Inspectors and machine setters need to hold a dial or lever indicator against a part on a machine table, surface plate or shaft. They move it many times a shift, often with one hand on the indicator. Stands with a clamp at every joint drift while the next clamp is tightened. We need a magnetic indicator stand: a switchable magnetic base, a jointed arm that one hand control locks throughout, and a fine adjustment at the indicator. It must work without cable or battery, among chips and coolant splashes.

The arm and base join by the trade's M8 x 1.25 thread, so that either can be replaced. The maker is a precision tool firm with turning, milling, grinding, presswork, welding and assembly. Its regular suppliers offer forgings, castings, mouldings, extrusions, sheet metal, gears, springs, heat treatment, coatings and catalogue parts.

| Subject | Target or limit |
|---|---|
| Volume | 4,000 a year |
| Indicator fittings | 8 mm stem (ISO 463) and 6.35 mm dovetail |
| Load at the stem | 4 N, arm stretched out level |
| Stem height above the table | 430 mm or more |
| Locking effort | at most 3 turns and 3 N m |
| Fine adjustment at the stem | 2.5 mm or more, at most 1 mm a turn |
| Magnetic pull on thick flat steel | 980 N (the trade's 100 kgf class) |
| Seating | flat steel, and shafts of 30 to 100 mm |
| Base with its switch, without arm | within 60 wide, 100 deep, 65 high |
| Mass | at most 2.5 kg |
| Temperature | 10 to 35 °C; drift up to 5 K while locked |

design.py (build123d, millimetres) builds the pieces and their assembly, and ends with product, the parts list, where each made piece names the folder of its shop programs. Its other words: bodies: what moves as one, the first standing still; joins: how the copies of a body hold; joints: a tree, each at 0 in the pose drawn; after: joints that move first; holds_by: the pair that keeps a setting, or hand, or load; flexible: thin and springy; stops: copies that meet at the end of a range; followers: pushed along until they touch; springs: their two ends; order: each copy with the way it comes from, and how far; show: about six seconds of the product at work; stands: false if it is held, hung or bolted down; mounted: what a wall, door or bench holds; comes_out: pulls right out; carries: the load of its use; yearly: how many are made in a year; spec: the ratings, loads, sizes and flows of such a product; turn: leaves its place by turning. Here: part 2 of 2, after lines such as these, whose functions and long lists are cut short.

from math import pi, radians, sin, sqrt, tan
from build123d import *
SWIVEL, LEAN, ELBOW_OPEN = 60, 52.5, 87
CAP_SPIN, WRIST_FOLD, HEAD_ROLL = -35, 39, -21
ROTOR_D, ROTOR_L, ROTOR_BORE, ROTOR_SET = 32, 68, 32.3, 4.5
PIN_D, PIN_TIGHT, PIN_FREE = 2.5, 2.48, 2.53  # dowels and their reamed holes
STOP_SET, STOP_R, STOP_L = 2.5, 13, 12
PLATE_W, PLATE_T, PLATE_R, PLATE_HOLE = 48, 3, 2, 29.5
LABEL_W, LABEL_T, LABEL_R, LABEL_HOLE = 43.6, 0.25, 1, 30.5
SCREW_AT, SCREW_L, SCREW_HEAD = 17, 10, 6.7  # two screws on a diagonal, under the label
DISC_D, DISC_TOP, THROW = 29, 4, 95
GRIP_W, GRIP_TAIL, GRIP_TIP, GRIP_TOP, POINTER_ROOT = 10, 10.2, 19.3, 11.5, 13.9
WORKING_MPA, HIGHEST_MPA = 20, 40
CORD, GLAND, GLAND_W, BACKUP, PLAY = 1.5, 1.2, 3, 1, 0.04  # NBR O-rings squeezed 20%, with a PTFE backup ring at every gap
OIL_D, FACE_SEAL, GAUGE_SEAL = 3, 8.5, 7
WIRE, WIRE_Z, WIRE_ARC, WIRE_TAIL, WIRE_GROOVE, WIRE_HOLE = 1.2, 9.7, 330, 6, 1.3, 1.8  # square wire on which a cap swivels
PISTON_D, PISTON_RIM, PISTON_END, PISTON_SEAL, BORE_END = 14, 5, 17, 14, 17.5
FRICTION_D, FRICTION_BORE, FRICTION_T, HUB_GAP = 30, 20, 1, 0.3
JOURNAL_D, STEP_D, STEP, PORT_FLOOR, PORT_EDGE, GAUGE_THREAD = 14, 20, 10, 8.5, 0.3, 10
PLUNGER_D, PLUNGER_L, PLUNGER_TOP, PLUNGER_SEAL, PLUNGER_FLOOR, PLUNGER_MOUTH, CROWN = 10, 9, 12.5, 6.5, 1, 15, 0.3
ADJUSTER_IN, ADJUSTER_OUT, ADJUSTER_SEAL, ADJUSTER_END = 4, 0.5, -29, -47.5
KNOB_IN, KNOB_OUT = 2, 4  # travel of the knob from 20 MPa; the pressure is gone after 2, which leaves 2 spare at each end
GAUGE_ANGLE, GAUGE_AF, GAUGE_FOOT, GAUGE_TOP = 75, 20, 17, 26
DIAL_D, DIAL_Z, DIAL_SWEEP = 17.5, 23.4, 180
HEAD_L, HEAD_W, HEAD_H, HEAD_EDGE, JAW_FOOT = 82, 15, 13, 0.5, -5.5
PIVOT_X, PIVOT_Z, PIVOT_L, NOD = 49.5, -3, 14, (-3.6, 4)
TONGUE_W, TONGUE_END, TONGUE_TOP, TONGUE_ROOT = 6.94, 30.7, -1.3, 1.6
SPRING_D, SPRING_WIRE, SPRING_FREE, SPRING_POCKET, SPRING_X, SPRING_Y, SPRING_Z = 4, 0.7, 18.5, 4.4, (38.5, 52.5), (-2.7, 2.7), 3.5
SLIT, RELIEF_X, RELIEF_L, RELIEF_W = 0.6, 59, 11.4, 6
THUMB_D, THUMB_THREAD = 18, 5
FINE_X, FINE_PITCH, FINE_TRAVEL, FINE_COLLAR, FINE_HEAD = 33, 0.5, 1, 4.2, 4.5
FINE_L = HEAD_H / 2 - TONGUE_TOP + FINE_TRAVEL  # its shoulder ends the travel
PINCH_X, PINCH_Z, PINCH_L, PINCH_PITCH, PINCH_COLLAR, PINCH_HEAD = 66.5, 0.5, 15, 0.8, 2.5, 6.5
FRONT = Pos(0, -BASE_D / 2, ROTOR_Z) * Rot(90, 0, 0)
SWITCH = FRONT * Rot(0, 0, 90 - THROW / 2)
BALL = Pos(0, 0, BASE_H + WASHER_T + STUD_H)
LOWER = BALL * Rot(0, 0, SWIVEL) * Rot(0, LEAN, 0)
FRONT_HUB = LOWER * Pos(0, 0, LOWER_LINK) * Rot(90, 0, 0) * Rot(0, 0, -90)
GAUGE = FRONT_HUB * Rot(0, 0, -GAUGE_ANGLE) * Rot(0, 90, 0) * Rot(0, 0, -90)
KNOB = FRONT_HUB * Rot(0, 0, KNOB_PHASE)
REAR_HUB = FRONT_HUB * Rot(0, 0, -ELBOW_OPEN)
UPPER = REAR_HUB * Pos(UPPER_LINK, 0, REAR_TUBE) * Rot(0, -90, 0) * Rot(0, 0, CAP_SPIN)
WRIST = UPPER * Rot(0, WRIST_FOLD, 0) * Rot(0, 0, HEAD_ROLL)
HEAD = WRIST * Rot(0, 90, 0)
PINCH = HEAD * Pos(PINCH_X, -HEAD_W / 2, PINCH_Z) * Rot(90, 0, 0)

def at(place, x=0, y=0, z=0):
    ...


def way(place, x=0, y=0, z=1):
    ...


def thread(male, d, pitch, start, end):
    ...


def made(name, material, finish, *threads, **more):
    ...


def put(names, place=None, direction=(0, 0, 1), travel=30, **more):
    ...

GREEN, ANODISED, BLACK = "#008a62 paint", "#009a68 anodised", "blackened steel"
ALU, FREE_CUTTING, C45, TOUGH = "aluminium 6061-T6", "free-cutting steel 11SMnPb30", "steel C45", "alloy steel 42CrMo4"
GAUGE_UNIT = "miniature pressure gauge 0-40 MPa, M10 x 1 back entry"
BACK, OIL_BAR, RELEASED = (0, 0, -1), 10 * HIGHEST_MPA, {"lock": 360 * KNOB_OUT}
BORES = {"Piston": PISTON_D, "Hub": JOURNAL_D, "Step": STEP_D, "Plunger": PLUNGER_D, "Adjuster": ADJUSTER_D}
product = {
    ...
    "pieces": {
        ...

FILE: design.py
        **made("Jaw", TOUGH, BLACK, thread(False, THUMB_THREAD, PINCH_PITCH, (PINCH_X, SLIT / 2, PINCH_Z), (PINCH_X, HEAD_W / 2, PINCH_Z))),
        **made("Fine screw", FREE_CUTTING, BLACK, thread(True, THUMB_THREAD, FINE_PITCH, -1.5, -FINE_L)),
        **made("Pinch screw", FREE_CUTTING, BLACK, thread(True, THUMB_THREAD, PINCH_PITCH, -1.5, -PINCH_L)),
        **made("Return spring", "spring steel", "steel"),

        "Magnet rotor": {"bought": f"ferrite magnet Y40, {ROTOR_D} x {ROTOR_L}, slotted, magnetised across", "material": "ferrite", "finish": "dark grey paint", "grams": 264},
        "Stop pin": {"bought": f"ISO2338 {PIN_D}x{STOP_L}"},
        "Pivot pin": {"bought": f"ISO2338 {PIN_D}x{PIVOT_L}"},
        "Plate screw": {"bought": f"ISO10642 M3x{SCREW_L}"},
        "Washer": {"bought": "ISO7089 M8"},
        "Swivel wire": {"bought": f"square wire {WIRE} x {WIRE}, half hard, 58 long", "material": "stainless steel 304", "finish": "stainless steel", "grams": 0.6},
        "Friction washer": {"bought": f"fibre friction washer {FRICTION_BORE} x {FRICTION_D} x {FRICTION_T}", "material": "phenolic laminate", "finish": "#7a3b2a plastic", "grams": 0.5},
        **{f"{name} seal": {"bought": f"ORING {d - 2 * CORD:g}x{CORD}", "material": "rubber NBR"} for name, d in (("Tube", FACE_SEAL), ("Gauge", GAUGE_SEAL))},
        **{f"{name} seal": {"bought": f"ORING {d + 0.5 - 2 * CORD:g}x{CORD}", "material": "rubber NBR"} for name, d in BORES.items()},
        **{f"{name} backup ring": {"bought": f"PTFE backup ring {d - 2 * GLAND:g} x {d} x {BACKUP}, scarf-cut", "material": "PTFE", "finish": "white plastic", "grams": 0.1, "flexible": True}
           for name, d in BORES.items()},
        "Gauge": {"bought": GAUGE_UNIT, "material": "brass", "finish": "chrome", "grams": 18, "threads": [thread(True, GAUGE_THREAD, 1, PORT_FLOOR, GAUGE_FOOT)]},
        "Gauge dial": {"bought": GAUGE_UNIT, "material": "aluminium", "finish": "#dfe8d8 paint", "grams": 0.8},
        "Gauge pointer": {"bought": GAUGE_UNIT, "material": "brass", "finish": "black paint", "grams": 0.07},
        "Gauge window": {"bought": GAUGE_UNIT, "material": "glass", "finish": "clear", "grams": 0.5},
    },
    # Under pressure each piston advances about 0.1, and the hubs close on their loose washer; they count with the caps and links
    "bodies": {
        "base": ["Right pole-1"],
        "rotor": ["Switch-1", "Magnet rotor-1"],
        "lower cap": ["Socket cap-1", "Swivel wire-1", "Piston-1", "Piston seal-1", "Piston backup ring-1"],
        "lower link": ["Lower cylinder-1", "Lower tube-1", "Tube seal-1", "Tube seal-2", "Front hub-1", "Gauge seal-1", "Gauge-1", "Gauge dial-1", "Gauge window-1"],
        "pointer": ["Gauge pointer-1"],
        "upper link": ["Upper cylinder-1", "Upper tube-1", "Tube seal-3", "Tube seal-4", "Rear hub-1", "Spindle-1",
                       *[f"Hub {ring}-{n}" for ring in ("seal", "backup ring") for n in (1, 2, 3)], "Step seal-1", "Step backup ring-1", "Friction washer-1", "Cap nut-1", "Screw bush-1"],
        "upper cap": ["Socket cap-2", "Swivel wire-2", "Piston-2", "Piston seal-2", "Piston backup ring-2"],
        "adjuster": ["Adjuster-1", "Adjuster seal-1", "Adjuster backup ring-1"],
        "knob": ["Knob-1", "Knob screw-1"],
        "plunger": ["Plunger-1", "Plunger seal-1", "Plunger backup ring-1"],
        "head": ["Upper stud-1", "Carrier-1", "Pivot pin-1", "Return spring-1", "Return spring-2"],
        "jaw": ["Jaw-1"],
        "fine screw": ["Fine screw-1"],
        "pinch screw": ["Pinch screw-1"],
    },
    "joins": [
        ["Separator-1", "Right pole-1", "overmould"], ["Separator-1", "Left pole-1", "overmould"],  # die-cast between the poles
        ["Knob-1", "Knob screw-1", "press"],  # onto the knurl
        ["Stop pin-1", "Separator-1", "press"], ["Pivot pin-1", "Carrier-1", "press"],
        ["Label-1", "Front plate-1", "glue"],
        # Thread lock, on the threads that the joints or the knob would turn
        ["Lower stud-1", "Separator-1", "glue"], ["Upper stud-1", "Carrier-1", "glue"], ["Screw bush-1", "Spindle-1", "glue"],
        ["Lower cylinder-1", "Lower tube-1", "glue"], ["Lower tube-1", "Front hub-1", "glue"],
        ["Upper cylinder-1", "Upper tube-1", "glue"], ["Upper tube-1", "Rear hub-1", "glue"],
    ],
    "joints": [
        {"name": "switch", "type": "hinge", "on": "base", "moves": "rotor", "at": at(FRONT), "axis": way(FRONT), "range": [0, THROW]},
        # Oil presses the holders of shoulder, elbow, wrist and both swivels together. "turn" folds a stud along its cap's slot
        {"name": "shoulder", "type": "ball", "on": "base", "moves": "lower cap", "at": at(BALL), "axis": way(LOWER, 0, 1, 0),
         "range": {"tilt": [-5, 5], "lean": [-180, 180], "turn": [-90 - LEAN, 90 - LEAN]}, "after": RELEASED, "holds_by": ["Piston-1", "Lower stud-1"]},
        {"name": "lower swivel", "type": "hinge", "on": "lower cap", "moves": "lower link", "at": at(LOWER, z=WIRE_Z), "axis": way(LOWER),
         "after": {**RELEASED, "elbow": 180 - ELBOW_OPEN}, "holds_by": ["Swivel wire-1", "Lower cylinder-1"]},
        # The elbow ends where the sleeves meet, and where the head meets the base; the table can stop it sooner
        {"name": "elbow", "type": "hinge", "on": "lower link", "moves": "upper link", "at": at(FRONT_HUB), "axis": way(FRONT_HUB, z=-1),
         "range": [-80, 250], "after": RELEASED, "holds_by": ["Friction washer-1", "Front hub-1"]},
        {"name": "upper swivel", "type": "hinge", "on": "upper link", "moves": "upper cap", "at": at(UPPER, z=WIRE_Z), "axis": way(UPPER),
         "after": RELEASED, "holds_by": ["Swivel wire-2", "Upper cylinder-1"]},
        # The head also rolls all round about its stud, which these three angles leave out
        {"name": "wrist", "type": "ball", "on": "upper cap", "moves": "head", "at": at(WRIST), "axis": way(UPPER, 0, 1, 0),
         "range": {"tilt": [-14, 14], "lean": [-14, 14], "turn": [-90 - WRIST_FOLD, 90 - WRIST_FOLD]}, "after": RELEASED, "holds_by": ["Piston-2", "Upper stud-1"]},
        {"name": "lock", "type": "screw", "on": "upper link", "moves": "knob", "at": at(KNOB), "axis": way(KNOB), "pitch": 1, "range": [-360 * KNOB_IN, 360 * KNOB_OUT]},
        {"name": "stroke", "type": "slide", "on": "upper link", "moves": "plunger", "at": at(KNOB), "axis": way(KNOB), "range": [-KNOB_IN, KNOB_OUT]},
        {"name": "top up", "type": "screw", "on": "upper link", "moves": "adjuster", "at": at(KNOB), "axis": way(KNOB, z=-1), "pitch": 1, "range": [-360 * ADJUSTER_IN, 360 * ADJUSTER_OUT]},
        {"name": "pressure", "type": "hinge", "on": "lower link", "moves": "pointer", "at": at(GAUGE, z=DIAL_Z), "axis": way(GAUGE, z=-1),
         "range": [-DIAL_SWEEP / 2, DIAL_SWEEP / 2], "holds_by": "load"},
        {"name": "fine", "type": "screw", "on": "head", "moves": "fine screw", "at": at(HEAD, FINE_X), "axis": way(HEAD), "pitch": FINE_PITCH,
         "range": [-360 * FINE_TRAVEL / FINE_PITCH, 360 * (HEAD_H / 2 - TONGUE_TOP) / FINE_PITCH], "comes_out": True},
        {"name": "nod", "type": "hinge", "on": "head", "moves": "jaw", "at": at(HEAD, PIVOT_X, 0, PIVOT_Z), "axis": way(HEAD, 0, 1, 0), "range": list(NOD)},
        # At 0 the shoulder touches; a tenth of a turn more bends the jaw's cheeks onto stem or dovetail
        {"name": "pinch", "type": "screw", "on": "jaw", "moves": "pinch screw", "at": at(PINCH), "axis": way(PINCH), "pitch": PINCH_PITCH, "range": [0, 360 * PINCH_L / PINCH_PITCH], "comes_out": True},
    ],
    "stops": [*[{"joint": "switch", "at": angle, "between": ["Switch-1", "Stop pin-1"]} for angle in (0, THROW)],
              {"joint": "lock", "at": -360 * KNOB_IN, "between": ["Knob screw-1", "Spindle-1"]},
              {"joint": "lock", "at": 360 * KNOB_OUT, "between": ["Knob screw-1", "Screw bush-1"]},
              {"joint": "top up", "at": -360 * ADJUSTER_IN, "between": ["Adjuster-1", "Spindle-1"]},
              {"joint": "top up", "at": 360 * ADJUSTER_OUT, "between": ["Adjuster-1", "Cap nut-1"]},
              {"joint": "fine", "at": -360 * FINE_TRAVEL / FINE_PITCH, "between": ["Fine screw-1", "Carrier-1"]},
              *[{"joint": "nod", "at": angle, "between": ["Jaw-1", "Carrier-1"]} for angle in NOD]],
    # Oil holds the plunger against the screw until the pressure is gone, after some 2 turns
    "followers": [{"joint": "stroke", "between": ["Plunger-1", "Knob screw-1"], "toward": 1},
                  {"joint": "nod", "between": ["Jaw-1", "Fine screw-1"], "toward": 1}],
    "springs": [{"copy": f"Return spring-{n}", "from": ["head", at(HEAD, SPRING_X[0], y, SPRING_Z)], "to": ["jaw", at(HEAD, SPRING_X[1], y, SPRING_Z)]} for n, y in enumerate(SPRING_Y, 1)],
    "order": [
        put("Right pole-1, Left pole-1"),
        put("Separator-1", Location(), travel=60),  # cast in place
        put("Magnet rotor-1", FRONT, travel=80),
        put("Stop pin-1", Location(), BACK),

        {"group": "front", "steps": [put("Front plate-1"), {"put": ["Switch-1"], "turn": {"at": at(SWITCH, DISC_D / 2, 0, 0), "axis": way(SWITCH, 0, 1, 0), "angle": -35},
                                     "path": [way(SWITCH, -8, 0, -5.6), way(SWITCH, 0, 0, -20)]}]},
        put("@front", FRONT),
        put("Plate screw-1, Plate screw-2", FRONT),
        {"put": ["Label-1"], "turn": {"at": at(SWITCH, LABEL_W / sqrt(2), 0, PLATE_T - LABEL_T), "axis": way(SWITCH, 0, 1, 0), "angle": 2.5},
         "path": [way(SWITCH, z=LABEL_T), way(SWITCH, (GRIP_TIP - GRIP_TAIL) / 2, 0, 0), way(SWITCH, z=20)]},
        put("Washer-1", Location()),
        {"group": "arm", "steps": [
            put("Spindle-1"),
            *[put(name, REAR_HUB, BACK, 70) for name in ("Step backup ring-1", "Step seal-1", "Hub seal-1", "Hub backup ring-1", "Hub backup ring-2", "Hub seal-2",
                                                         "Hub seal-3", "Hub backup ring-3")],
            put("Front hub-1", REAR_HUB, BACK, 80),
            put("Friction washer-1", REAR_HUB, BACK, 40),
            put("Rear hub-1", REAR_HUB, BACK, 40),
            {"group": "plunger", "steps": [put("Plunger-1"), put("Plunger backup ring-1", KNOB, BACK), put("Plunger seal-1", KNOB, BACK)]},
            put("@plunger", KNOB, travel=40),
            {"group": "knob", "steps": [put("Knob screw-1"), put("Screw bush-1", KNOB), put("Knob-1", KNOB)]},
            put("@knob", KNOB),
            put("Gauge seal-1", GAUGE),
            put("Gauge-1, Gauge dial-1, Gauge pointer-1, Gauge window-1", GAUGE),
            *[step for n, side, place, fold in ((1, "Lower", LOWER, LEAN), (2, "Upper", UPPER, -WRIST_FOLD)) for step in (
                put(f"Tube seal-{2 * n}", place, BACK),
                put(f"{side} tube-1", place, BACK),
                put(f"Tube seal-{2 * n - 1}", place, BACK),
                put(f"{side} cylinder-1", place, BACK),
                {"group": f"piston {n}", "steps": [put(f"Piston-{n}"), put(f"Piston backup ring-{n}", place), put(f"Piston seal-{n}", place)]},
                put(f"@piston {n}", place, BACK),
                {"group": f"socket {n}", "steps": [put(f"Socket cap-{n}"), put(f"{side} stud-1", place, travel=50, turn={"at": at(place), "axis": way(place, 0, 1, 0), "angle": fold})]},
                put(f"@socket {n}", place, BACK),
                put(f"Swivel wire-{n}", in_place="threaded"))],
            # The arm is filled here under vacuum with 3.6 ml of mineral oil, which isn't a piece
            {"group": "adjuster", "steps": [put("Adjuster-1"), put("Adjuster backup ring-1", KNOB), put("Adjuster seal-1", KNOB)]},
            put("@adjuster", KNOB, BACK),
            put("Cap nut-1", KNOB, BACK),
            {"group": "head", "steps": [
                put("Carrier-1"), put("Return spring-1, Return spring-2", HEAD, (1, 0, 0)), put("Jaw-1", HEAD, (1, 0, 0)), put("Pivot pin-1", HEAD, (0, 1, 0)),
                put("Fine screw-1", HEAD), put("Pinch screw-1", PINCH)]},
            put("@head", HEAD, (1, 0, 0))]},
        put("@arm", Location()),
    ],
    "carries": [{"on": ["Jaw-1"], "newtons": 4}],  # a digital indicator and its measuring force
    "spec": {
        "grams": 2000,
        "mates": [["Separator-1", "M8"]],
        "work": [{"drive": "lock", "by": "hand", "out": "stroke", "travel": KNOB_IN + KNOB_OUT, "newtons": round(WORKING_MPA * pi / 4 * PLUNGER_D ** 2)}],
        "flows": [{"of": "oil", "bar": OIL_BAR, "in": at(KNOB, z=PLUNGER_FLOOR + 1), "out": at(place, z=BORE_END + 1), "bore": 1} for place in (LOWER, UPPER)],
        "loads": [{"in": f"{name}-1", "bar": OIL_BAR} for name in ("Spindle", "Front hub", "Rear hub", "Lower tube", "Upper tube", "Lower cylinder", "Upper cylinder")],
    },
    "stands": False, "mounted": ["Right pole-1", "Left pole-1"],  # held on a steel table by its magnet; switched off, it tips with the arm stretched out
    "show": [
        {"move": {"switch": THROW}, "seconds": 0.6},
        {"move": {"switch": 0}, "seconds": 0.6},
        {"move": {**RELEASED, "pressure": -DIAL_SWEEP / 2}, "seconds": 0.9},
        {"move": {"shoulder.turn": -35, "shoulder.lean": -25, "elbow": -20, "upper swivel": CAP_SPIN, "wrist.turn": -25}, "seconds": 2},
        {"move": {"lock": 0, "pressure": 0}, "seconds": 0.9},
        {"move": {"fine": -650}, "seconds": 1},
    ],
}
